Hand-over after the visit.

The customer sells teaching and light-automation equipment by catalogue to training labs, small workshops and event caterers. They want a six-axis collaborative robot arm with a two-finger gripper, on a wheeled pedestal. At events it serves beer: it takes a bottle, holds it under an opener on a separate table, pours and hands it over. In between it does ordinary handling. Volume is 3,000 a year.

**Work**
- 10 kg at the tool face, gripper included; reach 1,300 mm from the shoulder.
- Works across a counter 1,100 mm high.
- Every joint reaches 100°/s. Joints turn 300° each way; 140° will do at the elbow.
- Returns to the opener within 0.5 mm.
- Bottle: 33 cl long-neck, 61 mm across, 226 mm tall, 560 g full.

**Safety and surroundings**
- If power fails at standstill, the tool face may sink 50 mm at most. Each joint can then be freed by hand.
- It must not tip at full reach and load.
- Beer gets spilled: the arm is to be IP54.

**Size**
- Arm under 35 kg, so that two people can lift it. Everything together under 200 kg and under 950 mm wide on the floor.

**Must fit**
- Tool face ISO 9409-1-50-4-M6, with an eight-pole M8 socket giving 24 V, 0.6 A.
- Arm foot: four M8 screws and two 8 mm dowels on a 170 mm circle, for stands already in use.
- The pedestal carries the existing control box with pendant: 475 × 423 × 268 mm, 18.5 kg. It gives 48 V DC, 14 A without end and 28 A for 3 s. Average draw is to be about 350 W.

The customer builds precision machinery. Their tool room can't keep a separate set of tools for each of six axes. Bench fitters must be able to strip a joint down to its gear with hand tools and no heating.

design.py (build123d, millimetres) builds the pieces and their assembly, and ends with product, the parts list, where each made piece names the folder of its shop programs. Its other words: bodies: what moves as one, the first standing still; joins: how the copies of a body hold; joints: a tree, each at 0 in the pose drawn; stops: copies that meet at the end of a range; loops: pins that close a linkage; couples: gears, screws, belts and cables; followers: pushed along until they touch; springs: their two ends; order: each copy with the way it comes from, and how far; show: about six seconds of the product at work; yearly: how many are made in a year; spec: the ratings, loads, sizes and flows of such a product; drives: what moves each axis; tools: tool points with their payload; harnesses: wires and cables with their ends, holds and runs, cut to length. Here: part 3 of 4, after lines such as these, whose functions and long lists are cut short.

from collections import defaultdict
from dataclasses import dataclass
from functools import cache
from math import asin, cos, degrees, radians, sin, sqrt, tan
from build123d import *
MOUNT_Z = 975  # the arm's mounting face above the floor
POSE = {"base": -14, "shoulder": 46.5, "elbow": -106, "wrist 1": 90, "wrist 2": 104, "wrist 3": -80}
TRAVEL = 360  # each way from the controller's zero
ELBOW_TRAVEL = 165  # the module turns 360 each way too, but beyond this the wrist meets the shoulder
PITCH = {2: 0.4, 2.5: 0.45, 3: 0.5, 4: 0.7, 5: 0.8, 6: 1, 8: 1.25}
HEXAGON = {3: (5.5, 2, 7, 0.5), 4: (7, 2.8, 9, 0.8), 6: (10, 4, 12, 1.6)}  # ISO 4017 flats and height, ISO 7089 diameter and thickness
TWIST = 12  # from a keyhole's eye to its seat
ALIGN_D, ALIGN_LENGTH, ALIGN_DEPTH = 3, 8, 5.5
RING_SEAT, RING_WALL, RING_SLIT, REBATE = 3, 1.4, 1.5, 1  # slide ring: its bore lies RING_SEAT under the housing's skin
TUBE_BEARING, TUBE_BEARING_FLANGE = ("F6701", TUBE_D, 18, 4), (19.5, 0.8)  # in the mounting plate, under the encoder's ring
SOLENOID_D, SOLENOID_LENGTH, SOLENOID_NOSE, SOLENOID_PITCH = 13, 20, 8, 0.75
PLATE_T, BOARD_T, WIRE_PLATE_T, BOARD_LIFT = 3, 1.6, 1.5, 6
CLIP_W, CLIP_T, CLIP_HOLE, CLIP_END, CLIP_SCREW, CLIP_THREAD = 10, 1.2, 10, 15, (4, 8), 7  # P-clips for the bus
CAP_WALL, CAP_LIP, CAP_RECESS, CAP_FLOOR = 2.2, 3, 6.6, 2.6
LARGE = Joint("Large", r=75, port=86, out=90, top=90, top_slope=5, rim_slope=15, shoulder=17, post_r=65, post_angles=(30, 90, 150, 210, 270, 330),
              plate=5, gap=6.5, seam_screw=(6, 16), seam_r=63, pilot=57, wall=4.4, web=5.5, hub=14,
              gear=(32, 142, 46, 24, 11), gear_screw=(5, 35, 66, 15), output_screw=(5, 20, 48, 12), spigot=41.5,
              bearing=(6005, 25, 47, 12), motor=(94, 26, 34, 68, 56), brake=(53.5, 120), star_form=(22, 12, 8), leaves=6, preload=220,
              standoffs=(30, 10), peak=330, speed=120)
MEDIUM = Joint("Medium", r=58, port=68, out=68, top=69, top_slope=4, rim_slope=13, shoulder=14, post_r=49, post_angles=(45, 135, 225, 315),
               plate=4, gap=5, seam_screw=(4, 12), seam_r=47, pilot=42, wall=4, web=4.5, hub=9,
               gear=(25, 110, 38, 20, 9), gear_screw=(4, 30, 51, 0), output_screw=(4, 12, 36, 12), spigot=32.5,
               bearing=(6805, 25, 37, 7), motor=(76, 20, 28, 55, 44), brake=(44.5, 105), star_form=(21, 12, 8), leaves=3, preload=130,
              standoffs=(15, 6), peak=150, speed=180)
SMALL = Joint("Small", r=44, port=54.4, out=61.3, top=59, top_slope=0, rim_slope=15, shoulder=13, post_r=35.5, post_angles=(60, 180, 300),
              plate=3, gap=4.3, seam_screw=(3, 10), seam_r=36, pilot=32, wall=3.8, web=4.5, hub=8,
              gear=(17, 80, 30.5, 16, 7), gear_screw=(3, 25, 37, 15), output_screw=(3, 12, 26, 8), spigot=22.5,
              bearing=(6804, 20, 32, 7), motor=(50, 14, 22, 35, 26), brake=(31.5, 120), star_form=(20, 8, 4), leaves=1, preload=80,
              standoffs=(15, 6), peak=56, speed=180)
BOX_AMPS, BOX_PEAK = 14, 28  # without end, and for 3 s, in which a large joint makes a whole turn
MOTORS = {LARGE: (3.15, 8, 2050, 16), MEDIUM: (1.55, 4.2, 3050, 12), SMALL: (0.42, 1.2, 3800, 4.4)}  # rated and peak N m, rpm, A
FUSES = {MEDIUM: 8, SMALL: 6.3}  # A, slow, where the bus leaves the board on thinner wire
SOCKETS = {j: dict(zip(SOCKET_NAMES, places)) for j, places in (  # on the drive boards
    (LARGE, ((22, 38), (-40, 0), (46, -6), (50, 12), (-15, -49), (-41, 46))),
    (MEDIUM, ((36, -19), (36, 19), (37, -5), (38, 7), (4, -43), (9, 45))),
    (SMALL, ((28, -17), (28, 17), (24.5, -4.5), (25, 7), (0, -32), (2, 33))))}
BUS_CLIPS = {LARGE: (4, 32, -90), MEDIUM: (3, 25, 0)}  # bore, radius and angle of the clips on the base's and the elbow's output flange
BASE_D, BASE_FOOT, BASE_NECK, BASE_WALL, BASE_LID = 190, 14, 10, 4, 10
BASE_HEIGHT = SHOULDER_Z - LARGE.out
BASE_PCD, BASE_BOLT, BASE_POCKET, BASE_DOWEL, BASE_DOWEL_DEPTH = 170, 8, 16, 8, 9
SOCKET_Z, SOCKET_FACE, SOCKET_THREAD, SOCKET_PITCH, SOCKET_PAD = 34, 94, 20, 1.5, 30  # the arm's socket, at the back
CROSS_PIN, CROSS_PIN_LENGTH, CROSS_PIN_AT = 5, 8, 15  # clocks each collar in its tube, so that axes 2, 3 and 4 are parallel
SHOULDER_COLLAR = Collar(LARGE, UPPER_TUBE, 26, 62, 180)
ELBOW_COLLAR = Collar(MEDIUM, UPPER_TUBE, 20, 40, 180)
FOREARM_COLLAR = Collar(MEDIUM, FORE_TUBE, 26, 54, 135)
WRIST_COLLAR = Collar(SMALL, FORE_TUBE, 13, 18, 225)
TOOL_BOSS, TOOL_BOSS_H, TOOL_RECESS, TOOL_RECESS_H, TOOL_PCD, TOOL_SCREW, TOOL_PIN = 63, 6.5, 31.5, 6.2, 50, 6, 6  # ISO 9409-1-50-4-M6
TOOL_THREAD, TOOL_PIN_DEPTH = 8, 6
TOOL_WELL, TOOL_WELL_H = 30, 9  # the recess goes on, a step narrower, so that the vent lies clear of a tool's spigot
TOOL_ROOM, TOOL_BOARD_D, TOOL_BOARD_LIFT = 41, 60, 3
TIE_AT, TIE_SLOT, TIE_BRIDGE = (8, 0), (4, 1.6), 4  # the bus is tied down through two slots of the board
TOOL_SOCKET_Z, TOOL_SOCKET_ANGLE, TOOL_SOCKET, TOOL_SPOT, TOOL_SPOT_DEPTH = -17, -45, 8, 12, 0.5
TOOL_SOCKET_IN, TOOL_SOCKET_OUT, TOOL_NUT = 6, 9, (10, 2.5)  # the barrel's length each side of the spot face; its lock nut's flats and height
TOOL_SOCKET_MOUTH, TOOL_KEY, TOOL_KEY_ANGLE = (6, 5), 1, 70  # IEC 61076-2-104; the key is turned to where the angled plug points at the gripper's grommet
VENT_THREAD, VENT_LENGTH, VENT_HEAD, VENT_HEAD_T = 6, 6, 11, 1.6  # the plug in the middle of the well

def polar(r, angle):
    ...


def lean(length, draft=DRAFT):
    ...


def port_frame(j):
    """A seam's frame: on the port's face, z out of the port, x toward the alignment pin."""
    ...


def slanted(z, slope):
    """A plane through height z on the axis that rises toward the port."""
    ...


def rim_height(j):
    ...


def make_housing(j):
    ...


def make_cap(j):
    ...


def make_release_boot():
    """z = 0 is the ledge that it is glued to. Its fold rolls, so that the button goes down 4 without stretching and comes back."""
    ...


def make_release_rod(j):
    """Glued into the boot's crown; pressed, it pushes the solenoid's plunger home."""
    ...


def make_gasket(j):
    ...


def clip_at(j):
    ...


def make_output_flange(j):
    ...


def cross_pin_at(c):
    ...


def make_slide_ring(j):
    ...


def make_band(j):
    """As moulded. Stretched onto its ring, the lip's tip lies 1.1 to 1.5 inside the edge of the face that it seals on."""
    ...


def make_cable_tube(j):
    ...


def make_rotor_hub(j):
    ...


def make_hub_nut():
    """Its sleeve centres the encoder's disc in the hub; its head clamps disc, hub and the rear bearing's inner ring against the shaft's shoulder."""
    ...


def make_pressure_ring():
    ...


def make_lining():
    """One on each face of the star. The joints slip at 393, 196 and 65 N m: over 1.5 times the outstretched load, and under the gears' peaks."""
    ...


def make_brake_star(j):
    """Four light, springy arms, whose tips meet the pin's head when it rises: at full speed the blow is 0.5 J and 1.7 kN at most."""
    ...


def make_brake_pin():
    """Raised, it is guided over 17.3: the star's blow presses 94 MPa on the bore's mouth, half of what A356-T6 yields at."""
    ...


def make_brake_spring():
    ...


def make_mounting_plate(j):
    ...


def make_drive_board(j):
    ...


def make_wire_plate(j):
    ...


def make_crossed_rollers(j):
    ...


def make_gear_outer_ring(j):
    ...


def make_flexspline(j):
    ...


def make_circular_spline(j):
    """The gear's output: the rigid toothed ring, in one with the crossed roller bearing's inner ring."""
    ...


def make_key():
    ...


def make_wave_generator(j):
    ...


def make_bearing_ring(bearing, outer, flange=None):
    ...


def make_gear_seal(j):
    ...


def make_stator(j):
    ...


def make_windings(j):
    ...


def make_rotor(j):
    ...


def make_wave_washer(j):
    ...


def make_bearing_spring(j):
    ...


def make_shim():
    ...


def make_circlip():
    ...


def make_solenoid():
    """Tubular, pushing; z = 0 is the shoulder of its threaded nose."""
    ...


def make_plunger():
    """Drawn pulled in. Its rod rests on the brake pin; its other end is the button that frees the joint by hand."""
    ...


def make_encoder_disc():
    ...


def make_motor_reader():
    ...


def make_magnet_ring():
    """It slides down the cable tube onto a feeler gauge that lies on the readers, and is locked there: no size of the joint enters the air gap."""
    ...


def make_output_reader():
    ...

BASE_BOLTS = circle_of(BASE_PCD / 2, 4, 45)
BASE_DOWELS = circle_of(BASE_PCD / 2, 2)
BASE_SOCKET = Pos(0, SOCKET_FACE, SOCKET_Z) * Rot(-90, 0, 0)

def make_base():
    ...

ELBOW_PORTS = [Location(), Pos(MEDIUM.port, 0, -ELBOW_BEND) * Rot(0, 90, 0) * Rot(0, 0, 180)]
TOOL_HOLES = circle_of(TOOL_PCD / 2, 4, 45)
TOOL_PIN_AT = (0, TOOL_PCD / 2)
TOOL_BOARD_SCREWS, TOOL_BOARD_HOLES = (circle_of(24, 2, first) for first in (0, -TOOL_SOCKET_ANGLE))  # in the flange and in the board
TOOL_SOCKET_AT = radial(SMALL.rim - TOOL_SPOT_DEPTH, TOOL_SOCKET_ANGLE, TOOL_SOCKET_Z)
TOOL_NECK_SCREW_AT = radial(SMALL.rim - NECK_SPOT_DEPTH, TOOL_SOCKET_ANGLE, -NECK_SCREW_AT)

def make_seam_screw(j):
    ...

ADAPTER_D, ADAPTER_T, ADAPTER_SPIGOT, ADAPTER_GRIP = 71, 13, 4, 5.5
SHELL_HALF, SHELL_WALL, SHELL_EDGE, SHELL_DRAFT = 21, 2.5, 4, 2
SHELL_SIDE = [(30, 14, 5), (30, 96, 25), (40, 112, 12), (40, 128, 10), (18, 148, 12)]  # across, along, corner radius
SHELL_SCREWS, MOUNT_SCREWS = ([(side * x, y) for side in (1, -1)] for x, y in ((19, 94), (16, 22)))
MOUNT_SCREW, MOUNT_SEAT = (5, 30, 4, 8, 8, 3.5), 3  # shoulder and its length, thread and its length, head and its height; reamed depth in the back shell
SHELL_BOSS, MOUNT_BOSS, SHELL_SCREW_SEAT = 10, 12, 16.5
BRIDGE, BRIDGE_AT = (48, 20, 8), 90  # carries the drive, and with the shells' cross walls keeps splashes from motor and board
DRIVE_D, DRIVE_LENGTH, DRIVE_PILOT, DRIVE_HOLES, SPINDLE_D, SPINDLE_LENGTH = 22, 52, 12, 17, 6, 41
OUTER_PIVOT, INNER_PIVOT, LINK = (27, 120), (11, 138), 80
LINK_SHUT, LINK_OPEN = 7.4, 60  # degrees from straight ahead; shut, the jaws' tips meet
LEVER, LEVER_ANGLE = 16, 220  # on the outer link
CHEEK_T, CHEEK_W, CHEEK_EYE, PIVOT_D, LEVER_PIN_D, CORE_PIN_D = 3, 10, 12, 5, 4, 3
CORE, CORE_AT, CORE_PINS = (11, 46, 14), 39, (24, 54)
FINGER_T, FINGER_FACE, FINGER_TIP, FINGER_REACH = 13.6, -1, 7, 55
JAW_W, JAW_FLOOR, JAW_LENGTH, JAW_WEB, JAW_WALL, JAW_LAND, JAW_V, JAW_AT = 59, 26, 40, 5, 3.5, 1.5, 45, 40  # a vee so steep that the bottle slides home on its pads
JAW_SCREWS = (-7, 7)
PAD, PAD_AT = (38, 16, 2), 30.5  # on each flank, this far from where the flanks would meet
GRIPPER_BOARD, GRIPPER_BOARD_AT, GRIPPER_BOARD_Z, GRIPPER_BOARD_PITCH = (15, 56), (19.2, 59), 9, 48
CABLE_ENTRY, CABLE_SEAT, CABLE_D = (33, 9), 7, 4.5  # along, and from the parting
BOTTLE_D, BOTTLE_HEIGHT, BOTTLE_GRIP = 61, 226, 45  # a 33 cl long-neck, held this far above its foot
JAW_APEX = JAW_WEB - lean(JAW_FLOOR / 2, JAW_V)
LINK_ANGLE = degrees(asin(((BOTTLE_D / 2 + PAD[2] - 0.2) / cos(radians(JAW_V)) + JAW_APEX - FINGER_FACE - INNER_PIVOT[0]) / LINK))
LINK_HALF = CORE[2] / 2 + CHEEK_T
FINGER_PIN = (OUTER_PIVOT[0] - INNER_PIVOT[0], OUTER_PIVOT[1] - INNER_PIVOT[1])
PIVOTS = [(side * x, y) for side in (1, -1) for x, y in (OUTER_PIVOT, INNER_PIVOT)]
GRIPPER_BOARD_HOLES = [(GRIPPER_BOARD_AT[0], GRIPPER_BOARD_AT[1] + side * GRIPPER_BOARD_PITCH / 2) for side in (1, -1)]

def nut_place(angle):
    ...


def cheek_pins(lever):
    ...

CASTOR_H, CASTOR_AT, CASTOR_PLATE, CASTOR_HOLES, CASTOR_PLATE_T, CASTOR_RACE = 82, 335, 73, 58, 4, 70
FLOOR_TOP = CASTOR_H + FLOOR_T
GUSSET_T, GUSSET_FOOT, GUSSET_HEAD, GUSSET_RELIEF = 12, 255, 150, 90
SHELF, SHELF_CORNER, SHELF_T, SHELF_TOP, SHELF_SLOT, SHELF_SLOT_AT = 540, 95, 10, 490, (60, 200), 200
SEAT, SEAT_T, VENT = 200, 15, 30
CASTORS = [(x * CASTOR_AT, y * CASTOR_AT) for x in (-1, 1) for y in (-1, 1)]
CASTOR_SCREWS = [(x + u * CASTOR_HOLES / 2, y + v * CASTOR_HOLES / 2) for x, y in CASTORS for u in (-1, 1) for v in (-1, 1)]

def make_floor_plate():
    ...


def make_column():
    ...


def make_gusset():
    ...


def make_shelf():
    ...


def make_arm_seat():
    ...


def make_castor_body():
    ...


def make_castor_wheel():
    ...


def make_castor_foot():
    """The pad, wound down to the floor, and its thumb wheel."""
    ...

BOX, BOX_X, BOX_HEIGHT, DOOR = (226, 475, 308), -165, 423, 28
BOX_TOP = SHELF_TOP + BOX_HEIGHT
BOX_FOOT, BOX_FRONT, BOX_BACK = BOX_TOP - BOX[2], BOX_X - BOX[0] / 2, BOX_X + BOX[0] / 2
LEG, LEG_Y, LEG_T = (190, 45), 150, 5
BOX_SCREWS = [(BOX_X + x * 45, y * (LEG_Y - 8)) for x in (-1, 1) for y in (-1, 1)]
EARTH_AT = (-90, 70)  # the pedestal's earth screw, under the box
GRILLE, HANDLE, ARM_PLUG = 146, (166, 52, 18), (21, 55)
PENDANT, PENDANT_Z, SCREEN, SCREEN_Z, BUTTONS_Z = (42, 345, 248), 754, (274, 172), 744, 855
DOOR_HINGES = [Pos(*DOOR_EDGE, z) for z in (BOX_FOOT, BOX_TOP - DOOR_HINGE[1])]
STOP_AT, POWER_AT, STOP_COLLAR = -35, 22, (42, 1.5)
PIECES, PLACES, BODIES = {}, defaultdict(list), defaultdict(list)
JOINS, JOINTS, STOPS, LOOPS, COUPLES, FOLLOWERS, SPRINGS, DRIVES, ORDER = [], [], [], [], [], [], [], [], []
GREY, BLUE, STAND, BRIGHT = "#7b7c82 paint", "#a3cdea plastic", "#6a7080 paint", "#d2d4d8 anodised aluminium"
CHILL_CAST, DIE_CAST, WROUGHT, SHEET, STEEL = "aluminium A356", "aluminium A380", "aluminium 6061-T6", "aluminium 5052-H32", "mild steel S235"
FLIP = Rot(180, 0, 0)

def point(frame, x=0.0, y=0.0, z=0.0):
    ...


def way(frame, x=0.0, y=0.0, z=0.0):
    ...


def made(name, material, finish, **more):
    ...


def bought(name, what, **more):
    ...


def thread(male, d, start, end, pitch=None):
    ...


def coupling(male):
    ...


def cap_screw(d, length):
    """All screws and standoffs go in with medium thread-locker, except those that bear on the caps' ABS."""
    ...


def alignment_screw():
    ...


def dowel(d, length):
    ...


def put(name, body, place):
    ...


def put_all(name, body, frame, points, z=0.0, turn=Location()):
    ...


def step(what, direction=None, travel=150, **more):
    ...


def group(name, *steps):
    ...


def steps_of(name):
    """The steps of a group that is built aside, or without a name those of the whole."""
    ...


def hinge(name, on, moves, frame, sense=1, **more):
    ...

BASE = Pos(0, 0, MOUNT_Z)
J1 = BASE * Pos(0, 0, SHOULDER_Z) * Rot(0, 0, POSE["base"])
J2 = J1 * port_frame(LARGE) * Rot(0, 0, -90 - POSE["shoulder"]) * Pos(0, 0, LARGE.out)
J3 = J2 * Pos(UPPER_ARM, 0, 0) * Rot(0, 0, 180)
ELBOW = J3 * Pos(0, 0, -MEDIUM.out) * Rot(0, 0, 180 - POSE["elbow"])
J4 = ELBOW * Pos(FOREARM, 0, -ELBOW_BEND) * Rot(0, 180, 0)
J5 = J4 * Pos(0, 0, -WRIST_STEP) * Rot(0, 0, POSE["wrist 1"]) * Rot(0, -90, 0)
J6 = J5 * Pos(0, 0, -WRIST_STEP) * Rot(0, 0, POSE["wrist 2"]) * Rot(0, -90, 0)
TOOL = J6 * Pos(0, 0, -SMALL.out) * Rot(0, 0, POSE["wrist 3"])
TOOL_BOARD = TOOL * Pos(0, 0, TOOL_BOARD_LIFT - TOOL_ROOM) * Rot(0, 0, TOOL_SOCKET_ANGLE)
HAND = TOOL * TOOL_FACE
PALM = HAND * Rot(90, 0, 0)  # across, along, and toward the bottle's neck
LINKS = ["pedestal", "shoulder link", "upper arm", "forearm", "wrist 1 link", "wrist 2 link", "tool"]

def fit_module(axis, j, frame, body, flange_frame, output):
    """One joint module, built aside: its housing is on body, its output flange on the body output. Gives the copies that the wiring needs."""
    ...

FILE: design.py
def fit_bus_clip(module, flange_frame, body):
    """Where no port's grommet follows a joint, a clip on its output flange ends the stretch of bus that twists. Gives the hold for the wiring."""
    bore, frame = BUS_CLIPS[module["joint"]][0], flange_frame * clip_at(module["joint"])
    clip = put(bought(f"Bus clip {bore}", f"nylon P-clip {bore} mm, {CLIP_W} wide, M4, black", material="PA6", finish="black plastic", grams=0.5), body, frame)
    screw = put(bought("Button screw M{}x{}".format(*CLIP_SCREW), "ISO7380 M{}x{}".format(*CLIP_SCREW)), body, frame * Pos(CLIP_HOLE, 0, 2 * CLIP_T))
    steps_of(f"{module['axis']} module").extend(step(part, way(frame, z=1), 20) for part in (clip, screw))
    return {"by": clip, "at": point(frame, z=bore / 2 + CLIP_T), "along": way(frame, y=1), "after": clip}


def fit_seam(j, frame, body, incoming, sense):
    """Screws stand out of the port; the keyholes pass over their heads and twist home; ring and band close the gap. sense: 1 if the flange comes, -1 if the port does."""
    d, length = j.seam_screw
    name = bought(f"Hexagon screw M{d}", f"hexagon screw M{d} x {length} with captive washer, ISO 10644", material="alloy steel", finish="zinc steel",
                  threads=[thread(True, d, (0, 0, 0), (0, 0, HEXAGON[d][3] - length))])
    screws = put_all(name, body, frame, j.seam_holes, j.plate)
    pin = put(dowel(ALIGN_D, ALIGN_LENGTH), body, frame * Pos(j.seam_r, 0, -ALIGN_DEPTH))
    slide = put(made(f"{j.name} slide ring", "PTFE", "light grey plastic", flexible=True), body, frame * Pos(0, 0, j.plate - REBATE))
    band = put(made(f"{j.name} band", "rubber NBR", "black rubber"), body, frame * Pos(0, 0, j.plate - REBATE))
    twist = {"at": point(frame), "axis": way(frame, z=1), "angle": -sense * TWIST}
    return {"pin": pin, "ready": [step(pin, way(frame, z=1), 20), step(screws, way(frame, z=1), 20)],
            "mate": [step(incoming, way(frame, z=sense), 40, turn=twist), step(slide, in_place="opened"), step(band, in_place="opened")]}


def fit_cap(module):
    j, frame, body = module["joint"], module["frame"], module["body"]
    gasket = put(made(f"{j.name} gasket", "foam", "black rubber"), body, frame * slanted(rim_height(j), j.rim_slope).location)
    cap = put(made(f"{j.name} cap", "ABS", BLUE), body, frame)
    button_at, rear, built = frame * Pos(*j.pin_at, j.release), way(frame, z=1), f"{module['axis']} cap"
    boot = put(made("Release boot", "rubber NBR", "black rubber"), body, button_at)
    rod = put(made(f"{j.name} release rod", WROUGHT, "aluminium"), body, button_at)
    screws = put_all(bought("Button screw M3x6", "ISO7380 M3x6", finish="stainless steel"), body, frame, j.posts, j.cap_seat + CAP_FLOOR)
    JOINS.append([gasket, module["housing"], "glue"])  # self-adhesive
    JOINS.extend([[boot, cap, "glue"], [rod, boot, "glue"]])
    ORDER.extend([step(gasket, rear, 60), group(built, step(cap), step(boot, rear, 20), step(rod, way(frame, z=-1), 60)), step(f"@{built}", rear, 60), step(screws, rear, 60)])


def fit_tube(name, body, near, far):
    """A tube with its two collars bonded in, and pinned before the epoxy cures; near and far are (name, collar, seam's frame)."""
    ends = [put(made(end, WROUGHT, BRIGHT), body, frame) for end, _, frame in (near, far)]
    place = near[2] * Pos(0, 0, near[1].length) * Rot(0, 0, near[1].angle)
    tube = put(made(name, "aluminium 6063-T6", BRIGHT), body, place)
    pins = [put(dowel(CROSS_PIN, CROSS_PIN_LENGTH), body, frame * cross_pin_at(c) * Pos(0, 0, -CROSS_PIN_LENGTH - 0.1)) for _, c, frame in (near, far)]
    JOINS.extend(join for end, pin in zip(ends, pins) for join in ([end, tube, "glue"], [pin, end, "press"]))
    ORDER.append(group(name, step(ends[0]), step(tube, way(place, z=1), 40), step(ends[1], way(place, z=1), 40), step(pins, way(place, x=1), 20)))


def fit_pedestal():
    up, down, here = [0, 0, 1], [0, 0, -1], Location()
    floor = put(made("Floor plate", STEEL, STAND), "pedestal", Pos(0, 0, CASTOR_H))
    column = put(made("Column", STEEL, STAND), "pedestal", Pos(0, 0, FLOOR_TOP))
    gussets = [put(made("Gusset", STEEL, STAND), "pedestal", Rot(0, 0, a) * Pos(0, GUSSET_T / 2, FLOOR_TOP) * Rot(90, 0, 0)) for a in range(0, 360, 90)]
    shelf = put(made("Shelf", STEEL, STAND), "pedestal", Pos(0, 0, SHELF_TOP - SHELF_T))
    seat = put(made("Arm seat", STEEL, STAND), "pedestal", Pos(0, 0, MOUNT_Z - SEAT_T))
    JOINS.extend([[column, floor, "weld"], [seat, column, "weld"], *[[g, to, "weld"] for g in gussets for to in (floor, column, shelf)]])
    ORDER.extend([step(floor), step(column, up), step(gussets, up, 900), step(shelf, up, 520), step(seat, up)])
    unit = "levelling castor 82 high, wheel 50, plate 73, 250 kg"
    for x, y in CASTORS:
        ORDER.append(step([put(bought(name, unit, material=material, finish=finish, grams=grams), "pedestal", Pos(x, y, 0)) for name, material, finish, grams in
                           (("Castor body", "aluminium", "#f0eee6 paint", 580), ("Castor wheel", "PA6", "black plastic", 60), ("Castor foot", "steel", "black paint", 140))], down))
    ORDER.append(step(put_all(cap_screw(6, 16), "pedestal", here, CASTOR_SCREWS, CASTOR_H - CASTOR_PLATE_T, FLIP), down, 25))

    pins = put_all(dowel(BASE_DOWEL, 20), "pedestal", BASE, BASE_DOWELS, -12)
    base = put(made("Base", CHILL_CAST, "#cfd3d6 paint"), "pedestal", BASE)
    socket = put(bought("Arm socket", "circular socket M17, 4 poles, 48 V 20 A, M20 x 1.5 thread", material="brass", finish="nickel", grams=40,
                        threads=[thread(True, SOCKET_THREAD, (0, 0, 0), (0, 0, -12), SOCKET_PITCH), coupling(True)]), "pedestal", BASE * BASE_SOCKET)
    JOINS.extend([pin, seat, "press"] for pin in pins)
    ORDER.extend([step(pins, up), step(base, up), step(socket, [0, 1, 0]), step(put_all(cap_screw(BASE_BOLT, 25), "pedestal", BASE, BASE_BOLTS, BASE_FOOT), up)])


def fit_control_box():
    unit = ("robot control box 475 x 423 x 268 with teach pendant, emergency stop, mains fuse and earth lead, "
            f"48 V DC out limited to {BOX_AMPS} A, {BOX_PEAK} A for 3 s, with a braking chopper at 52 V and its fan-cooled resistor")
    door = Pos(BOX_FRONT, 0, PENDANT_Z) * Rot(0, 0, -90) * Rot(90, 0, 0)
    grille = Pos(BOX_BACK - GRILLE / 2 - 3, 0, BOX_TOP - GRILLE / 2 - 4)
    parts = [("Control box", "#8790a6 paint", 16600, Location()), ("Box handle", "black plastic", 100, Pos(BOX_X + 15, 0, BOX_TOP)),
             *[("Filter grille", "black plastic", 150, grille * Rot(side * 90, 0, 0) * Pos(0, 0, BOX[1] / 2)) for side in (1, -1)],
             *[("Door hinge", "black paint", 10, place) for place in DOOR_HINGES],
             ("Pendant back", "#20263a plastic", 250, door), ("Pendant", "#a3a9c0 plastic", 900, door), ("Pendant screen", "#22344f plastic", 300, door * Pos(0, SCREEN_Z - PENDANT_Z, PENDANT[0] - 3)),
             *[(name, finish, grams, door * Pos(across, BUTTONS_Z - PENDANT_Z - 3, PENDANT[0])) for name, finish, grams, across in
               (("Stop button", "#c62828 plastic", 40, STOP_AT), ("Stop collar", "#f0c030 plastic", 2, STOP_AT), ("Power button", "#c8f0dc plastic", 10, POWER_AT))]]
    copies = [put(bought(name, unit, material="steel" if "paint" in finish else "ABS", finish=finish, grams=grams), "pedestal", place) for name, finish, grams, place in parts]
    copies.append(put(bought("Box socket", unit, material="brass", finish="nickel", grams=30, threads=[coupling(True)]), "pedestal", ARM_PLUGS[1][2]))
    earth = put(bought("Earth screw", "ISO4762 M6x10", finish="zinc steel"), "pedestal", Pos(*EARTH_AT, SHELF_TOP + 1))  # on a bare spot, over the ring terminal
    ORDER.extend([step(earth, [0, 0, 1], 25), step(copies, [-1, 0, 0], 300), step(put_all(cap_screw(6, 12), "pedestal", Location(), BOX_SCREWS, SHELF_TOP + LEG_T), [0, 0, 1], 25)])
    plug = bought("Arm plug", "circular plug M17, 4 poles, 48 V 20 A", material="zinc", finish="nickel", grams=50, threads=[coupling(False)])
    ORDER.extend(step(put(plug, "pedestal", frame), way(frame, z=1), 15) for _, _, frame in ARM_PLUGS)

def fit_gripper():
    fore, along, back = way(PALM, z=1), way(HAND, z=1), PALM * Rot(0, 180, 0)
    unit = "planetary gear motor 22 mm with stainless M6 lead screw, thrust bearing and encoder, 24 V, 360 rpm, 0.25 N m at 0.6 A"
    back_shell, front_shell = put(made("Gripper back shell", DIE_CAST, "#cfd0d8 paint"), "tool", back), put(made("Gripper front shell", DIE_CAST, "#cfd0d8 paint"), "tool", PALM)
    pivots = put_all(dowel(PIVOT_D, 40), "tool", PALM, PIVOTS, -20)
    board_at = back * Pos(*GRIPPER_BOARD_AT, GRIPPER_BOARD_Z) * Rot(0, 180, 0)
    board = put(made("Gripper board", "FR4", "green"), "tool", board_at)
    board_screws = put_all("Button screw M3x6", "tool", back, GRIPPER_BOARD_HOLES, GRIPPER_BOARD_Z - BOARD_T, FLIP)
    grommet = put(bought("Gripper grommet", f"rubber grommet, bore {CABLE_D}, for a hole of {CABLE_SEAT}", material="rubber", finish="black rubber"), "tool", CABLE_GROMMET)
    bridge_at = HAND * Pos(0, 0, BRIDGE_AT)
    bridge = put(made("Drive bridge", WROUGHT, "aluminium"), "tool", bridge_at)
    holes = [(side * DRIVE_HOLES / 2, 0) for side in (1, -1)]
    motor = put(bought("Gripper motor", unit, material="steel", finish="nickel", grams=95, threads=[thread(False, 2.5, (*p, 0), (*p, -5)) for p in holes]), "tool", bridge_at)
    spindle = put(bought("Lead screw", unit, material="stainless steel", finish="bright steel", grams=12, threads=[thread(True, SPINDLE_D, (0, 0, 8), (0, 0, SPINDLE_LENGTH))]), "lead screw", bridge_at)
    motor_screws = put_all(cap_screw(2.5, 12), "tool", bridge_at, holes, BRIDGE[2])
    nut = put(made("Drive nut", "brass C360", "brass"), "drive nut", PALM * Pos(0, nut_place(LINK_ANGLE), 0))
    JOINS.extend([pin, back_shell, "press"] for pin in pivots)
    JOINTS.append({"name": "grip", "type": "slide", "on": "tool", "moves": "drive nut", "at": point(PALM, y=nut_place(LINK_ANGLE)), "axis": along,
                   "range": [round(nut_place(a) - nut_place(LINK_ANGLE), 2) for a in (LINK_SHUT, LINK_OPEN)]})
    hinge("lead screw", "tool", "lead screw", bridge_at)
    COUPLES.append({"follows": "lead screw", "drive": "grip", "ratio": -360 / PITCH[SPINDLE_D], "between": [spindle, nut]})
    DRIVES.append({"joint": "grip", "by": [motor, spindle], "rated": 390, "peak": 390, "speed": 6})  # at the board's current limit: 40 N at each jaw; the screw locks itself

    layers = defaultdict(list)
    for side, frame in (("near", PALM), ("far", back)):
        sign = 1 if frame is PALM else -1
        finger_at = frame * Pos(*INNER_PIVOT) * Pos(*polar(LINK, 90 - LINK_ANGLE))
        for kind, pivot in (("outer", OUTER_PIVOT), ("inner", INNER_PIVOT)):
            body, link = f"{side} {kind} link", frame * Pos(*pivot) * Rot(0, 0, -LINK_ANGLE)
            cheeks = [put(made(f"{kind.title()} link cheek", WROUGHT, BRIGHT), body, link * Pos(0, 0, z)) for z in (-LINK_HALF, CORE[2] / 2)][::sign]
            pins = [put(dowel(d, 20), body, link * Pos(*place, -LINK_HALF)) for place, d in cheek_pins(kind == "outer")]
            JOINS.extend([pin, cheek, "press"] for pin in pins for cheek in cheeks)
            for layer, parts in enumerate((cheeks[:1], pins, [put(made("Link core", "acetal (POM)", "black plastic"), body, link)], cheeks[1:])):
                layers[layer] += parts
            hinge(body, "tool", body, link, -1)
        finger = put(made("Finger", WROUGHT, BRIGHT), f"{side} finger", finger_at)
        jaw_at = finger_at * Pos(FINGER_FACE, JAW_AT) * Rot(0, 0, 180)
        jaw = put(made("Jaw", "aluminium 6063-T6", "black paint"), f"{side} finger", jaw_at)
        flanks = [jaw_at * Pos(JAW_APEX, 0) * Rot(0, 0, -v * JAW_V) * Pos(0, v * PAD_AT) * Rot(0, 90, 0) for v in (1, -1)]
        pads = [put(made("Finger pad", "rubber NBR", "black rubber"), f"{side} finger", flank) for flank in flanks]
        jaw_screws = [put(bought("Button screw M4x12", "ISO7380 M4x12", finish="stainless steel"), f"{side} finger", jaw_at * Pos(-FINGER_TIP, y) * Rot(0, -90, 0)) for y in JAW_SCREWS]
        JOINS.extend([pad, jaw, "glue"] for pad in pads)
        layers[2].append(finger)
        layers["jaws"] += [group(f"{side} jaw", step(jaw), step(pads, way(jaw_at, x=1), 20)), step(f"@{side} jaw", way(jaw_at, x=1), 15), step(jaw_screws, way(jaw_at, x=-1), 30)]
        hinge(f"{side} finger", f"{side} inner link", f"{side} finger", finger_at)
        lever_pin = frame * Pos(*OUTER_PIVOT) * Pos(*polar(LEVER, LEVER_ANGLE - LINK_ANGLE))
        LOOPS.extend([{"between": [f"{side} finger", f"{side} outer link"], "at": point(finger_at, *FINGER_PIN), "axis": fore},
                      {"between": ["drive nut", f"{side} outer link"], "type": "slot", "at": point(lever_pin), "axis": fore, "along": way(frame, x=1)}])

    adapter = put(made("Gripper adapter", WROUGHT, BRIGHT), "tool", HAND)
    pin = put(dowel(TOOL_PIN, 12), "tool", HAND * Pos(*TOOL_PIN_AT, -TOOL_PIN_DEPTH + 0.5))
    plug = put(bought("Tool plug", "angled plug M8, 8 poles, moulded on its cable", material="TPU", finish="light grey plastic", grams=3, threads=[thread(False, TOOL_SOCKET, (0, 0, 3), (0, 0, TOOL_SOCKET_OUT), 1)]), "tool", TOOL_PLUG)
    JOINS.append([pin, adapter, "press"])
    screws = put_all(cap_screw(4, 35), "tool", PALM, SHELL_SCREWS, SHELL_SCREW_SEAT)
    d, length, size, tip, _, height = MOUNT_SCREW
    fitted = bought("Gripper shoulder screw", f"shoulder screw {d} x {length}, M{size}", material="stainless steel", finish="stainless steel", threads=[thread(True, size, (0, 0, -length), (0, 0, -length - tip))])
    mount_screws = put_all(fitted, "tool", PALM, MOUNT_SCREWS, SHELL_HALF - height)  # in reamed holes: the closed gripper comes off its tongue and goes back in the same place
    ORDER.extend([
        group("adapter", step(adapter), step(pin, way(HAND, z=-1))), step("@adapter", along), step(put_all(cap_screw(TOOL_SCREW, 12), "tool", HAND, TOOL_HOLES, ADAPTER_GRIP), along),
        group("gripper", step(back_shell), step(grommet, way(CABLE_GROMMET, z=1)), step(board, fore), step(board_screws, fore), step(pivots, fore), step(layers[0], fore), step(layers[1], fore),
              group("screw drive", step(bridge), step([motor, spindle], way(HAND, z=-1)), step(motor_screws, along), step(nut, along)), step("@screw drive", fore),
              step(layers[2], fore), step(layers[3], fore), *layers["jaws"], step(front_shell, fore), step(screws, fore)),
        step("@gripper", along), step(mount_screws, fore), step(plug, way(TOOL_PLUG, z=1), 30)])

    bottle_at = PALM * Pos(0, INNER_PIVOT[1] + polar(LINK, LINK_ANGLE)[0] + JAW_AT, -BOTTLE_GRIP)
    bottle = put(bought("Beer bottle", "beer bottle 33 cl, full", material="glass", finish="#2a1408 glass", grams=560, prop=True), "tool", bottle_at)
    ORDER.append(step(bottle, fore))


CABLE_GROMMET = PALM * Pos(SHELL_SIDE[0][0] - SHELL_WALL - lean(CABLE_ENTRY[1], SHELL_DRAFT), CABLE_ENTRY[0], -CABLE_ENTRY[1]) * Rot(0, 90, 0)
TOOL_PLUG = TOOL * TOOL_SOCKET_AT * Rot(0, 0, TOOL_KEY_ANGLE)
BASE_PLUGS = BASE * Pos(0, -20, SOCKET_Z + 10) * Rot(-90, 0, 0) * Rot(0, 0, 90)  # the plug pair in the base
ARM_PLUGS = [("arm", "Arm socket-1", BASE * BASE_SOCKET), ("box", "Box socket-1", Pos(-245, -210, BOX_FOOT) * FLIP)]
AXES = [("base", LARGE, J1, BASE * Pos(0, 0, BASE_HEIGHT)), ("shoulder", LARGE, J2, J1 * port_frame(LARGE)), ("elbow", MEDIUM, J3, ELBOW),
        ("wrist 1", SMALL, J4, J5 * port_frame(SMALL)), ("wrist 2", SMALL, J5, J6 * port_frame(SMALL)), ("wrist 3", SMALL, J6, TOOL)]
FROM_ZERO = {**POSE, "shoulder": -POSE["shoulder"], "elbow": -POSE["elbow"]}  # about each module's own z

fit_pedestal()
for k, (axis, _, frame, _) in enumerate(AXES):
    limit = ELBOW_TRAVEL if axis == "elbow" else TRAVEL
    hinge(axis, LINKS[k], LINKS[k + 1], frame, range=[-limit - FROM_ZERO[axis], limit - FROM_ZERO[axis]])
# The first two modules turn round their own output flanges; the others stand on the link before
MODULES = [fit_module(axis, j, frame, LINKS[k + (k < 2)], flange, LINKS[k + (k >= 2)]) for k, (axis, j, frame, flange) in enumerate(AXES)]
BASE_CLIP, ELBOW_CLIP = (fit_bus_clip(MODULES[k], AXES[k][3], body) for k, body in ((0, "pedestal"), (2, "forearm")))
fit_tube("Upper arm tube", "upper arm", ("Shoulder collar", SHOULDER_COLLAR, J2 * port_frame(LARGE)), ("Elbow collar", ELBOW_COLLAR, J3 * port_frame(MEDIUM)))
fit_tube("Forearm tube", "forearm", ("Forearm collar", FOREARM_COLLAR, ELBOW * ELBOW_PORTS[1]), ("Wrist collar", WRIST_COLLAR, J4 * port_frame(SMALL)))
ORDER.append(group("elbow piece", step(put(made("Elbow piece", CHILL_CAST, GREY), "forearm", ELBOW))))
ORDER.append(group(
    "tool flange", step(put(made("Tool flange", WROUGHT, BRIGHT), "tool", TOOL)),
    step(put(bought("Vent plug", "screw-in membrane vent M6, IP67", material="PA6", finish="white plastic", threads=[thread(True, VENT_THREAD, (0, 0, 0), (0, 0, -VENT_LENGTH))]),
             "tool", HAND * Pos(0, 0, -TOOL_WELL_H)), way(HAND, z=1)),
    step(put_all(bought("Board spacer", "spacer sleeve 3.2 x 6 x 3", material="PA6", finish="white plastic"), "tool", TOOL, TOOL_BOARD_SCREWS, -TOOL_ROOM), way(TOOL, z=1)),
    step(put(made("Tool board", "FR4", "green"), "tool", TOOL_BOARD), way(TOOL, z=1)),
    step(put_all(bought("Button screw M3x10", "ISO7380 M3x10"), "tool", TOOL, TOOL_BOARD_SCREWS, TOOL_BOARD_LIFT + BOARD_T - TOOL_ROOM), way(TOOL, z=1)),
    step(put(bought("Tool socket", "positionable panel socket M8, 8 poles, with leads", material="brass", finish="nickel", grams=5,  # it goes in with thread sealant
                    threads=[thread(True, TOOL_SOCKET, (0, 0, TOOL_SOCKET_OUT), (0, 0, -TOOL_SOCKET_IN), 1)]), "tool", TOOL_PLUG), way(TOOL_PLUG, z=1)),
    step(put(bought("Socket lock nut", "lock nut M8 x 1, {} across flats, {} high".format(*TOOL_NUT), material="brass", finish="nickel",
                    threads=[thread(False, TOOL_SOCKET, (0, 0, 0), (0, 0, TOOL_NUT[1]), 1)]), "tool", TOOL_PLUG), way(TOOL_PLUG, z=1)),
    step(put(alignment_screw(), "tool", TOOL * TOOL_NECK_SCREW_AT), way(TOOL_PLUG, z=1))))

# Each seam: its size, frame and body, the copy with the port and the group that this is built in, the group that comes
for j, frame, body, ported, built_in, incoming in [
        (LARGE, AXES[0][3], "pedestal", "Base-1", None, "base module"),
        (LARGE, AXES[1][3], "shoulder link", "Large housing-1", "base module", "shoulder module"),
        (LARGE, J2 * port_frame(LARGE), "upper arm", "Large housing-2", "shoulder module", "Upper arm tube"),
        (MEDIUM, J3 * port_frame(MEDIUM), "upper arm", "Medium housing-1", "elbow module", "elbow module"),
        (MEDIUM, ELBOW, "forearm", "Elbow piece-1", "elbow piece", "elbow piece"),
        (MEDIUM, ELBOW * ELBOW_PORTS[1], "forearm", "Elbow piece-1", "elbow piece", "Forearm tube"),
        (SMALL, J4 * port_frame(SMALL), "forearm", "Small housing-1", "wrist 1 module", "wrist 1 module"),
        (SMALL, AXES[3][3], "wrist 1 link", "Small housing-2", "wrist 2 module", "wrist 2 module"),
        (SMALL, AXES[4][3], "wrist 2 link", "Small housing-3", "wrist 3 module", "wrist 3 module"),
        (SMALL, TOOL, "tool", "Tool flange-1", "tool flange", "tool flange")]:
    seam = fit_seam(j, frame, body, f"@{incoming}", -1 if built_in == incoming else 1)
    steps_of(built_in).extend(seam["ready"])
    ORDER.extend(seam["mate"])
    JOINS.append([seam["pin"], ported, "press"])
    ORDER.extend(step(module["port grommet"], way(module["frame"], z=1), 60) for module in MODULES if module["housing"] == ported)  # round the wires that came in with the seam
for module in MODULES:
    fit_cap(module)
fit_gripper()
fit_control_box()


# ================================================================ wiring
# Rails. 48 V comes from the control box (350 W as a rule, 14 A without end, 28 A for 3 s) by the arm cable, and goes from board to board with the RS-485 pair.
#   Shoulder and elbow take 25 A while they lift the full load at full speed. What the motors give back goes to the box's chopper; each board has a suppressor diode.
#   Each pole is shared among thin fine-stranded PTFE wires, each on a contact of its own (6 A). To the elbow 4 x AWG22 (they bear 18 A) behind the box's limit;
#   forearm 2 x AWG22 (10.5 A) behind the elbow board's 8 A fuse; wrists and tool 2 x AWG24 (8 A) behind each wrist board's 6.3 A fuse.
#   A wrist takes 3.3 A at rated torque and full speed, for 4 s at most.
#   Each drive board makes 12 V, 1 A (gate drivers, brake) and 3.3 V (processors, encoders, bus). The tool board, fused at 1 A, makes 24 V and 3.3 V;
#   the tool socket has its 24 V, 0.6 A through an electronic fuse. That and the socket's two protected outputs are off in reset.
# Twist. Through each hollow shaft the wires lie loose, side by side. A whole turn, over the stretch on the axis alone, is 2150 degrees a metre
#   in the large joints (AWG22 bears 2990) and 3060 in the wrists (AWG24 bears 3440, the AWG26 data wires 3950).
# Motors. Each has the three-phase bridge of its own board (100 V transistors) and three leads to J5. At the joints' peaks they take 21, 14.4 and 7.3 A, on plugs for 23, 16 and 10 A.
# Brakes. Each solenoid has two leads to J6, between the controller's switch and the monitor's; both are off in reset, and without current the spring sets the pin.
#   It pulls in at 12 V for 0.2 s and is held at half duty: at 90 C that is 0.87 N against the spring's 0.3 N, and 1.2 N against 0.6 N.
# Encoders. All three readers are soldered to the drive board; the controller saves the count of whole turns as the supply falls. The accelerometer is on the tool board.
# Gripper. Tool socket, tool cable, gripper board with its H-bridge, six leads to motor and encoder.
# Stop. The pendant's button reaches the control box on two channels by the pendant cable; the motors brake, then the box cuts the 48 V and the pins rise.
#   On each board a second processor watches the output encoder, the third phase's current and the bus, and cuts the 12 V of gate drivers and brake.
# Earth. The mains cord earths the box, and a lead of its own the pedestal. The arm has the arm cable's screen, by the plugs' shells.
HARNESSES = []
FREE_LENGTHS = {  # of each run; the motors' leads are dressed along their points
    "Base leads": [170], "Base bus": [70, 205, 85, 85], "Shoulder bus": [65, 45, 207, 85, 85], "Upper arm bus": [65, 45, 555, 55, 40], "Forearm bus": [55, 60, 160, 580, 50, 40],
    "Wrist 1 bus": [50, 55, 145, 50, 40], "Wrist 2 bus": [50, 55, 145, 50, 40], "Tool bus": [50, 55, 192, 50, 24], "Tool socket": [21], "Tool cable": [135, 12, 55], "Gripper motor": [37],
    "Arm cable": [1670], "Pendant cable": [1385], "Earth lead": [135], "Mains cord": [2905], **{f"{axis.capitalize()} brake": [25] for axis in POSE}}
FINE, TORSION = "AWG26 silicone", "PTFE flex"
ARM_WIRES, FOREARM_WIRES, WRIST_WIRES = (4, 22, BOX_AMPS), (2, 22, FUSES[MEDIUM]), (2, 24, FUSES[SMALL])  # wires a pole, AWG, amps of them all


def harness(name, after, ends, holds, runs, manner=None, **conductors):
    """Each run is its first end or hold, the points that lead it, and its last; manner has further words by run."""
    lengths = FREE_LENGTHS.get(name, [0] * len(runs))
    laid = [{"via": [run[0], length, *run[1:]], **(manner or {}).get(k, {})} for k, (run, length) in enumerate(zip(runs, lengths))]
    HARNESSES.append({"name": name, **({"after": after} if after else {}), "ends": ends, "holds": holds, "runs": laid, **conductors})


def end_on(copy, by, frame, **more):
    """A wire's end at a frame's origin; it leaves along the frame's z."""
    return {"on": copy, "by": by, "at": point(frame), "out": way(frame, z=1), "row": way(frame, y=1), **more}


def arch(frame, start, end, top, radius):
    """Two points of a bow that rises at start and comes down at end."""
    a, b = Vector(start), Vector(end)
    along = (b - a).normalized() * min(radius, 0.3 * (b - a).length)
    return [point(frame, p.X, p.Y, top) for p in (a + along, b - along)]


def plug_top(j):
    return j.board_top + 17


def bus_plugs(board, tag, power, data, **more):
    return {f"{tag}_{kind}": {"board": board, "ref": ref, "keyed": "by place only: one lead comes over the wire plate, the other up the notch", **more} for kind, ref in (("power", power), ("data", data))}


def shaft_side(module, tag):
    """The bus from a board's two plugs over the wire plate into the grommet, and on through the cable tube. All plugs but the large joints' power plugs pass that tube."""
    j, frame = module["joint"], module["frame"]
    ends = bus_plugs(module["board"], tag, "J1", "J2")
    if j is LARGE:
        ends[f"{tag}_power"]["fitted_in_place"] = True
    hold = {"by": module["grommet"], "at": point(frame, z=j.wire_plate + WIRE_PLATE_T / 2), "along": way(frame, z=1), "after": module["grommet"]}
    runs = [[f"{tag}_{kind}", *arch(frame, SOCKETS[j][f"shaft {kind}"], (0, 0), j.wire_plate + (14 if j is LARGE else 9.5), 8), tag] for kind in ("power", "data")]
    return ends, {tag: hold}, runs, [point(frame, z=z) for z in (j.board, -j.out)]


def port_side(module, tag):
    """The bus from a board's two plugs down to the mounting plate's notch, and on through the port's window, which the plugs pass as the seam is closed."""
    j, frame = module["joint"], module["frame"]
    ends = bus_plugs(module["board"], tag, "J3", "J4", after=module["port grommet"])
    hold = {"by": module["port grommet"], "at": point(frame, *j.bus_at, j.deck + PLATE_T / 2), "along": way(frame, z=1), "after": module["port grommet"]}
    runs = [[f"{tag}_{kind}", *arch(frame, SOCKETS[j][f"port {kind}"], j.bus_at, plug_top(j) + rise, 8), tag] for kind, rise in (("power", j.r / 8), ("data", -2))]
    return ends, {tag: hold}, runs, [point(frame, j.bus_at[0] + 1, 0, 6), point(frame, j.r - 2), point(frame, j.port)]


def base_plug(frame, mates):
    return {"by": f"Nano-Fit 2x{ARM_WIRES[0] + 1}", "body": "pedestal", "at": point(frame), "out": way(frame, z=1), "row": way(BASE_PLUGS, y=1), "mates": mates, "after": "@base module"}


def base_side(tag):
    """The bus from its plug in the base to the clip on the output flange, and on in a bow to the cable tube."""
    ends = {f"{tag}_plug": base_plug(BASE_PLUGS * Rot(0, 180, 0), "Base leads.plug")}
    return ends, {tag: BASE_CLIP}, [[f"{tag}_plug", point(BASE, 0, -50, 62), tag]], [point(BASE, 0, -9, BASE_HEIGHT - 12)]


def base_leads():
    """The arm socket's own leads, those of each pole crimped as one in its contact. They reach well out of the base, and are plugged before the base joint is set down."""
    count = ARM_WIRES[0]
    ends = {"socket": end_on("Arm socket-1", "lead", BASE * BASE_SOCKET * Pos(0, 0, -12) * FLIP, pitch=3.2), "plug": base_plug(BASE_PLUGS, "Base bus.in_plug")}
    contacts = [f"socket.{pin}" for pin in (*[1] * count, *[2] * count, 3, 4)]
    harness("Base leads", "Arm socket-1", ends, {}, [["socket", point(BASE, 30, 52, 24), point(BASE, 52, 30, 22), point(BASE, 26, 16, 36), "plug"]], {0: {"cover": "twisted"}},
            wires=bus_wires(*ARM_WIRES, contacts, bus_pins(["plug"], count)))


def tool_side(tag):
    """The bus from the tool board's two plugs to its tie, and on in a loop that lets the flange be held off for plugging."""
    hold = {"tie": "Tool board-1", "at": point(TOOL_BOARD, *TIE_AT, BOARD_T + 1.6), "along": way(TOOL_BOARD, x=1)}
    loop = [point(TOOL_BOARD, *p) for p in ((17, 8, 9), (8, 19, 16), (-7, 13, 22), (-3, 2, 29))]
    bow = [point(TOOL_BOARD, *p) for p in ((-16, -2, 25), (-8, -1, 14))]
    return bus_plugs("Tool board-1", tag, "J1", "J3"), {tag: hold}, [[f"{tag}_power", *bow, tag], [f"{tag}_data", tag]], loop


def bus_pins(ends, count):
    """The contacts of plus, minus and the data pair. A power plug has a row for each pole; in the base's plug a data wire ends each row."""
    power, *data = ends
    row = count + (not data)
    pair = [f"{data[0]}.{k}" for k in (1, 2)] if data else [f"{power}.{k * row}" for k in (1, 2)]
    return [f"{power}.{first + k + 1}" for first in (row, 0) for k in range(count)] + pair


def bus_wires(count, gauge, amps, starts, stops):
    plus = "+48V_OUT>+48V" if amps in FUSES.values() else "+48V"
    kinds = [(plus, gauge, "red", amps / count)] * count + [("GND", gauge, "black", amps / count)] * count + [("BUS_A", 26, "white", 0.05), ("BUS_B", 26, "black", 0.05)]
    return [[net, a, b, f"AWG{size} {TORSION} {colour}", load] for (net, size, colour, load), a, b in zip(kinds, starts, stops)]


def bus(name, after, source, sink, size, turns=True, clip=None):
    """The wires are twisted, but for the run that a joint turns. clip: points, a hold and more points on the way. They are fitted with the joints at zero."""
    (ends_a, holds_a, runs_a, out), (ends_b, holds_b, runs_b, back) = source, sink
    holds, near, far = holds_a | holds_b, [*holds_a, *out], [*back[::-1], *holds_b]
    trunk = [near + far]
    if clip:
        before, holds["clip"], beyond = clip
        trunk = [[*near, *before, "clip"], ["clip", *beyond, *far]]
    runs = [*runs_a, *trunk, *runs_b]
    covers = {k: {"cover": "twisted"} for k, run in enumerate(runs) if not (turns and run is trunk[0])}
    harness(name, after, ends_a | ends_b, holds, runs, covers, wires=bus_wires(*size, bus_pins(ends_a, size[0]), bus_pins(ends_b, size[0])))


def module_leads(module):
    j, frame, name = module["joint"], module["frame"], module["axis"].capitalize()
    coils = frame * Rot(0, 0, j.lead_angle) * Pos(j.motor[0] / 2 - 2.5, 0, j.stack_top + j.overhang / 2) * Rot(0, 90, 0)
    gauge, rise, contact = {LARGE: (14, 44, 23), MEDIUM: (16, 26, 16), SMALL: (20, 22, 10)}[j]  # the bow's height over the board, the plug's amps
    notch, top = polar(j.deck_r - 3.5, j.lead_angle), j.board_top + rise
    bow = arch(frame, notch, SOCKETS[j]["motor"], top, 2 if j is LARGE else 0)
    harness(f"{name} motor", module["windings"], {"coils": end_on(module["windings"], "lead", coils), "board": {"board": module["board"], "ref": "J5", "amps": contact, "after": module["last"]}}, {},
            [["coils", point(frame, *notch, j.stack_top + j.overhang / 2), *bow, "board"]], {0: {"dressed": True}},
            wires=[[phase, f"coils.{k + 1}", f"board.{k + 1}", f"AWG{gauge} PTFE {colour}", MOTORS[j][3]] for k, (phase, colour) in enumerate(zip("UVW", ("yellow", "green", "blue")))])
    leads = Vector(j.pin_at) + (Vector(SOCKETS[j]["brake"]) - Vector(j.pin_at)).normalized() * 4.5
    harness(f"{name} brake", module["last"], {"coil": end_on(module["solenoid"], "lead", frame * Pos(leads.X, leads.Y, j.deck + PLATE_T + SOLENOID_LENGTH)),
                                              "board": {"board": module["board"], "ref": "J6"}}, {},
            [["coil", *arch(frame, leads, SOCKETS[j]["brake"], j.deck + PLATE_T + SOLENOID_LENGTH + 5, 5), "board"]],
            wires=[["ARMED", "coil.1", "board.1", f"{FINE} red", 0.33], ["BRAKE", "coil.2", "board.2", f"{FINE} blue", 0.33]])


def tool_leads():
    pins = (("TOOL_A", "white"), ("TOOL_B", "brown"), ("IN_1", "green"), ("IN_0", "yellow"), ("+24V>+24V_TOOL", "grey"), ("OUT_1", "pink"), ("OUT_0", "blue"), ("GND", "red"))
    harness("Tool socket", "Tool socket-1", {"socket": end_on("Tool socket-1", "lead", TOOL * TOOL_SOCKET_AT * Pos(0, 0, -6) * FLIP), "board": {"board": "Tool board-1", "ref": "J2", "fitted_in_place": True}}, {},
            [["socket", "board"]], wires=[[net, f"socket.{k + 1}", f"board.{k + 1}", f"AWG30 PTFE {colour}", 0.6 if net.startswith(("+24V", "GND")) else 0.05] for k, (net, colour) in enumerate(pins)])
    outlet, grommet = TOOL_PLUG * Pos(14, 0, 14) * Rot(0, 90, 0), CABLE_GROMMET * Pos(0, 0, SHELL_WALL / 2)
    cores = (("+24V", 5, "grey", 0.6), ("GND", 8, "red", 0.6), ("TOOL_A", 1, "white", 0.05), ("TOOL_B", 2, "brown", 0.05))
    harness("Tool cable", "@screw drive", {"plug": end_on("Tool socket-1", "M8 8", outlet, drawn="Tool plug-1", after="Tool plug-1"), "jacket": {"by": "strip", "body": "tool", "at": point(grommet, z=-12), "along": way(grommet, z=-1)},
                                       "board": {"board": "Gripper board-1", "ref": "J1", "fitted_in_place": True}},
            {"grommet": {"by": "Gripper grommet-1", "at": point(grommet), "along": way(grommet, z=1)}},
            [["plug", point(outlet, z=20), point(TOOL, 80, -6, -54), point(grommet, z=25), "grommet"], ["grommet", "jacket"], ["jacket", point(PALM, -8, 33, 0), point(PALM, -18, 37, 9), "board"]],
            cables=[{"kind": "4x0.14 cable", "d": CABLE_D, "from": "plug", "to": "jacket", "cores": [[net, str(pin), str(k + 1), colour, amps] for k, (net, pin, colour, amps) in enumerate(cores)]}],
            wires=[[net, f"jacket.{k + 1}", f"board.{k + 1}", f"0.14 mm2 {colour}", amps] for k, (net, _, colour, amps) in enumerate(cores)])
    motor = PALM * Pos(0, BRIDGE_AT - DRIVE_LENGTH + 14, 0) * Rot(0, -60, 0) * Pos(0, 0, DRIVE_D / 2)
    leads = (("MOTOR_1", "red", 0.6), ("MOTOR_2", "white", 0.6), ("+3V3", "blue", 0.02), ("GND", "black", 0.02), ("ENC_A", "yellow", 0.01), ("ENC_B", "green", 0.01))
    harness("Gripper motor", "@screw drive", {"motor": end_on("Gripper motor-1", "lead", motor), "board": {"board": "Gripper board-1", "ref": "J2"}}, {},
            [["motor", point(PALM, -19, 60, 10), point(PALM, -19, 70, 9), "board"]],
            wires=[[net, f"motor.{k + 1}", f"board.{k + 1}", f"AWG28 {colour}", amps] for k, (net, colour, amps) in enumerate(leads)])


def station_cables():
    edge, lying = -SHELF / 2, SHELF_TOP + 5
    ends = {name: end_on(on, "M17 4", frame * Pos(0, 0, ARM_PLUG[1]), drawn=f"Arm plug-{k + 1}") for k, (name, on, frame) in enumerate(ARM_PLUGS)}
    harness("Arm cable", None, ends, {}, [["arm", [20, 260, 930], [70, 250, 620], [90, 100, lying], [80, -120, lying], [40, edge + 20, lying],
                                           [15, edge - 55, 420], [-70, edge - 45, 360], [-190, edge - 15, 420], [-250, edge - 8, 485], "box"]],
            cables=[{"kind": "4x2.5 screened cable, data as a twisted pair in a screen of its own", "d": 9, "from": "box", "to": "arm",
                     "cores": [["+48V", "1", "1", "red", BOX_AMPS], ["GND", "2", "2", "black", BOX_AMPS], ["BUS_A", "3", "3", "white 0.25 mm2", 0.05], ["BUS_B", "4", "4", "brown 0.25 mm2", 0.05]]}])
    pendant = Pos(BOX_FRONT - PENDANT[0] / 2, 100, PENDANT_Z - PENDANT[2] / 2) * FLIP
    harness("Pendant cable", None, {"pendant": end_on("Pendant-1", "mould", pendant), "box": end_on("Control box-1", "mould", Pos(-90, -205, BOX_FOOT) * FLIP)},
            {}, [["pendant", [-270, 70, 520], [-150, -60, lying], [-40, -110, lying], [-15, edge + 20, lying],
                  [10, edge - 20, 400], [35, edge - 15, 245], [85, edge - 10, 300], [60, edge - 5, 450], [-40, edge + 25, 530], "box"]],
            cables=[{"kind": "12x0.14 screened cable", "d": 7, "from": "pendant", "to": "box", "amps": 1}])
    earth = {"box": end_on("Control box-1", "lead", Pos(EARTH_AT[0] - 45, EARTH_AT[1], BOX_FOOT) * FLIP), "shelf": {"on": "Earth screw-1", "by": "ring M6", "at": [*EARTH_AT, SHELF_TOP], "out": [-1, 0, 0], "row": [0, 0, 1]}}
    harness("Earth lead", None, earth, {}, [["box", "shelf"]], wires=[["PE", "box.1", "shelf.1", "2.5 mm2 green-yellow"]])
    floor = [(-300, 560, 4), (-480, 545, 4), (-650, 480, 4), (-700, 290, 4), (-600, 210, 4), (-480, 270, 4), (-480, 430, 4), (-610, 430, 4), (-660, 220, 12), (-550, 35, 4), (-370, -65, 4)]
    harness("Mains cord", None, {"box": end_on("Control box-1", "mould", Pos(-235, 205, BOX_FOOT) * FLIP), "wall": {"by": "open", "at": [-100, -100, 4], "out": [-1, 0, 0]}}, {},
            [["box", [-265, 300, 470], [-280, 440, 250], *map(list, floor), "wall"]], cables=[{"kind": "3x1 mains cable", "d": 7, "from": "wall", "to": "box", "amps": 4}])


for module in MODULES:
    module_leads(module)
M1, M2, M3, M4, M5, M6 = MODULES
base_leads()
bus("Base bus", M1["ring"], base_side("in"), shaft_side(M1, "out"), ARM_WIRES)
bus("Shoulder bus", M2["ring"], port_side(M1, "in"), shaft_side(M2, "out"), ARM_WIRES)
bus("Upper arm bus", "Elbow collar-1", port_side(M2, "in"), port_side(M3, "out"), ARM_WIRES, turns=False)
bus("Forearm bus", M3["ring"], shaft_side(M3, "in"), port_side(M4, "out"), FOREARM_WIRES,
    clip=([point(ELBOW, 8, 0, -10)], ELBOW_CLIP, [point(ELBOW, 37, 0, -18), point(ELBOW * ELBOW_PORTS[1])]))
bus("Wrist 1 bus", M4["ring"], shaft_side(M4, "in"), port_side(M5, "out"), WRIST_WIRES)
bus("Wrist 2 bus", M5["ring"], shaft_side(M5, "in"), port_side(M6, "out"), WRIST_WIRES)
bus("Tool bus", M6["ring"], shaft_side(M6, "in"), tool_side("out"), WRIST_WIRES)
tool_leads()
station_cables()


def copies(name, piece):
    return [place * piece for place in PLACES[name]]


if __name__ == "__main__":
    assembly = Compound(children=[
        *copies("Floor plate", make_floor_plate()),  # Floor plate
        *copies("Column", make_column()),  # Column
        *copies("Gusset", make_gusset()),  # Gusset
        *copies("Shelf", make_shelf()),  # Shelf
        *copies("Arm seat", make_arm_seat()),  # Arm seat
        *copies("Castor body", make_castor_body()),  # Castor body
        *copies("Castor wheel", make_castor_wheel()),  # Castor wheel
        *copies("Castor foot", make_castor_foot()),  # Castor foot
        *copies("Base", make_base()),  # Base
        *copies("Large housing", make_housing(LARGE)),  # Large housing
        *copies("Large cap", make_cap(LARGE)),  # Large cap
        *copies("Large release rod", make_release_rod(LARGE)),  # Large release rod
        *copies("Large gasket", make_gasket(LARGE)),  # Large gasket
        *copies("Large output flange", make_output_flange(LARGE)),  # Large output flange
        *copies("Large cable tube", make_cable_tube(LARGE)),  # Large cable tube
        *copies("Large rotor hub", make_rotor_hub(LARGE)),  # Large rotor hub
        *copies("Large brake star", make_brake_star(LARGE)),  # Large brake star
        *copies("Large mounting plate", make_mounting_plate(LARGE)),  # Large mounting plate
        *copies("Large drive board", make_drive_board(LARGE)),  # Large drive board
        *copies("Large wire plate", make_wire_plate(LARGE)),  # Large wire plate
        *copies("Large slide ring", make_slide_ring(LARGE)),  # Large slide ring
        *copies("Large band", make_band(LARGE)),  # Large band

        *copies("Large gear outer ring", make_gear_outer_ring(LARGE)),  # Large gear outer ring
        *copies("Large flexspline", make_flexspline(LARGE)),  # Large flexspline
        *copies("Large circular spline", make_circular_spline(LARGE)),  # Large circular spline
        *copies("Large crossed rollers", make_crossed_rollers(LARGE)),  # Large crossed rollers
        *copies("Large wave generator", make_wave_generator(LARGE)),  # Large wave generator
        *copies("Large gear seal", make_gear_seal(LARGE)),  # Large gear seal
        *copies("Large bearing spring", make_bearing_spring(LARGE)),  # Large bearing spring
        *copies("Large brake washer", make_wave_washer(LARGE)),  # Large brake washer
        *copies("Large stator", make_stator(LARGE)),  # Large stator
        *copies("Large windings", make_windings(LARGE)),  # Large windings
        *copies("Large rotor", make_rotor(LARGE)),  # Large rotor
        *copies("Bearing 6005 outer ring", make_bearing_ring(LARGE.bearing, True)),  # Bearing 6005 outer ring
        *copies("Bearing 6005 inner ring", make_bearing_ring(LARGE.bearing, False)),  # Bearing 6005 inner ring
        *copies("Hexagon screw M6", make_seam_screw(LARGE)),  # Hexagon screw M6
        *copies("Medium housing", make_housing(MEDIUM)),  # Medium housing
        *copies("Medium cap", make_cap(MEDIUM)),  # Medium cap
        *copies("Medium release rod", make_release_rod(MEDIUM)),  # Medium release rod
        *copies("Medium gasket", make_gasket(MEDIUM)),  # Medium gasket
        *copies("Medium output flange", make_output_flange(MEDIUM)),  # Medium output flange
        *copies("Medium cable tube", make_cable_tube(MEDIUM)),  # Medium cable tube
        *copies("Medium rotor hub", make_rotor_hub(MEDIUM)),  # Medium rotor hub
        *copies("Medium brake star", make_brake_star(MEDIUM)),  # Medium brake star
        *copies("Medium mounting plate", make_mounting_plate(MEDIUM)),  # Medium mounting plate
        *copies("Medium drive board", make_drive_board(MEDIUM)),  # Medium drive board
        *copies("Medium wire plate", make_wire_plate(MEDIUM)),  # Medium wire plate
        *copies("Medium slide ring", make_slide_ring(MEDIUM)),  # Medium slide ring
        *copies("Medium band", make_band(MEDIUM)),  # Medium band
        *copies("Medium gear outer ring", make_gear_outer_ring(MEDIUM)),  # Medium gear outer ring
        *copies("Medium flexspline", make_flexspline(MEDIUM)),  # Medium flexspline
        *copies("Medium circular spline", make_circular_spline(MEDIUM)),  # Medium circular spline
        *copies("Medium crossed rollers", make_crossed_rollers(MEDIUM)),  # Medium crossed rollers
        *copies("Medium wave generator", make_wave_generator(MEDIUM)),  # Medium wave generator
        *copies("Medium gear seal", make_gear_seal(MEDIUM)),  # Medium gear seal
        *copies("Medium bearing spring", make_bearing_spring(MEDIUM)),  # Medium bearing spring
        *copies("Medium brake washer", make_wave_washer(MEDIUM)),  # Medium brake washer
        *copies("Medium stator", make_stator(MEDIUM)),  # Medium stator
        *copies("Medium windings", make_windings(MEDIUM)),  # Medium windings
        *copies("Medium rotor", make_rotor(MEDIUM)),  # Medium rotor
        *copies("Bearing 6805 outer ring", make_bearing_ring(MEDIUM.bearing, True)),  # Bearing 6805 outer ring
        *copies("Bearing 6805 inner ring", make_bearing_ring(MEDIUM.bearing, False)),  # Bearing 6805 inner ring
        *copies("Hexagon screw M4", make_seam_screw(MEDIUM)),  # Hexagon screw M4
        *copies("Small housing", make_housing(SMALL)),  # Small housing
        *copies("Small cap", make_cap(SMALL)),  # Small cap
        *copies("Small release rod", make_release_rod(SMALL)),  # Small release rod
        *copies("Small gasket", make_gasket(SMALL)),  # Small gasket
        *copies("Small output flange", make_output_flange(SMALL)),  # Small output flange
        *copies("Small cable tube", make_cable_tube(SMALL)),  # Small cable tube
        *copies("Small rotor hub", make_rotor_hub(SMALL)),  # Small rotor hub
        *copies("Small brake star", make_brake_star(SMALL)),  # Small brake star
        *copies("Small mounting plate", make_mounting_plate(SMALL)),  # Small mounting plate
        *copies("Small drive board", make_drive_board(SMALL)),  # Small drive board
        *copies("Small wire plate", make_wire_plate(SMALL)),  # Small wire plate
        *copies("Small slide ring", make_slide_ring(SMALL)),  # Small slide ring
        *copies("Small band", make_band(SMALL)),  # Small band
        *copies("Small gear outer ring", make_gear_outer_ring(SMALL)),  # Small gear outer ring
        *copies("Small flexspline", make_flexspline(SMALL)),  # Small flexspline
        *copies("Small circular spline", make_circular_spline(SMALL)),  # Small circular spline
        *copies("Small crossed rollers", make_crossed_rollers(SMALL)),  # Small crossed rollers
        *copies("Small wave generator", make_wave_generator(SMALL)),  # Small wave generator
        *copies("Small gear seal", make_gear_seal(SMALL)),  # Small gear seal
        *copies("Small bearing spring", make_bearing_spring(SMALL)),  # Small bearing spring
        *copies("Small brake washer", make_wave_washer(SMALL)),  # Small brake washer
        *copies("Small stator", make_stator(SMALL)),  # Small stator
        *copies("Small windings", make_windings(SMALL)),  # Small windings
        *copies("Small rotor", make_rotor(SMALL)),  # Small rotor
        *copies("Bearing 6804 outer ring", make_bearing_ring(SMALL.bearing, True)),  # Bearing 6804 outer ring
        *copies("Bearing 6804 inner ring", make_bearing_ring(SMALL.bearing, False)),  # Bearing 6804 inner ring
        *copies("Hexagon screw M3", make_seam_screw(SMALL)),  # Hexagon screw M3
        *copies("Hub key", make_key()),  # Hub key
        *copies("Hub nut", make_hub_nut()),  # Hub nut
        *copies("Brake pressure ring", make_pressure_ring()),  # Brake pressure ring
        *copies("Brake friction washer", make_lining()),  # Brake friction washer
        *copies("Brake pin", make_brake_pin()),  # Brake pin
        *copies("Brake spring", make_brake_spring()),  # Brake spring
        *copies("Brake shim", make_shim()),  # Brake shim
        *copies("Brake circlip", make_circlip()),  # Brake circlip
        *copies("Brake solenoid", make_solenoid()),  # Brake solenoid
        *copies("Solenoid plunger", make_plunger()),  # Solenoid plunger
        *copies("Release boot", make_release_boot()),  # Release boot
        *copies("Motor encoder disc", make_encoder_disc()),  # Motor encoder disc
        *copies("Motor encoder reader", make_motor_reader()),  # Motor encoder reader
        *copies("Output encoder ring", make_magnet_ring()),  # Output encoder ring
        *copies("Output encoder reader", make_output_reader()),  # Output encoder reader
        *copies("Bearing F6701 outer ring", make_bearing_ring(TUBE_BEARING, True, TUBE_BEARING_FLANGE)),  # Bearing F6701 outer ring
        *copies("Bearing F6701 inner ring", make_bearing_ring(TUBE_BEARING, False)),  # Bearing F6701 inner ring
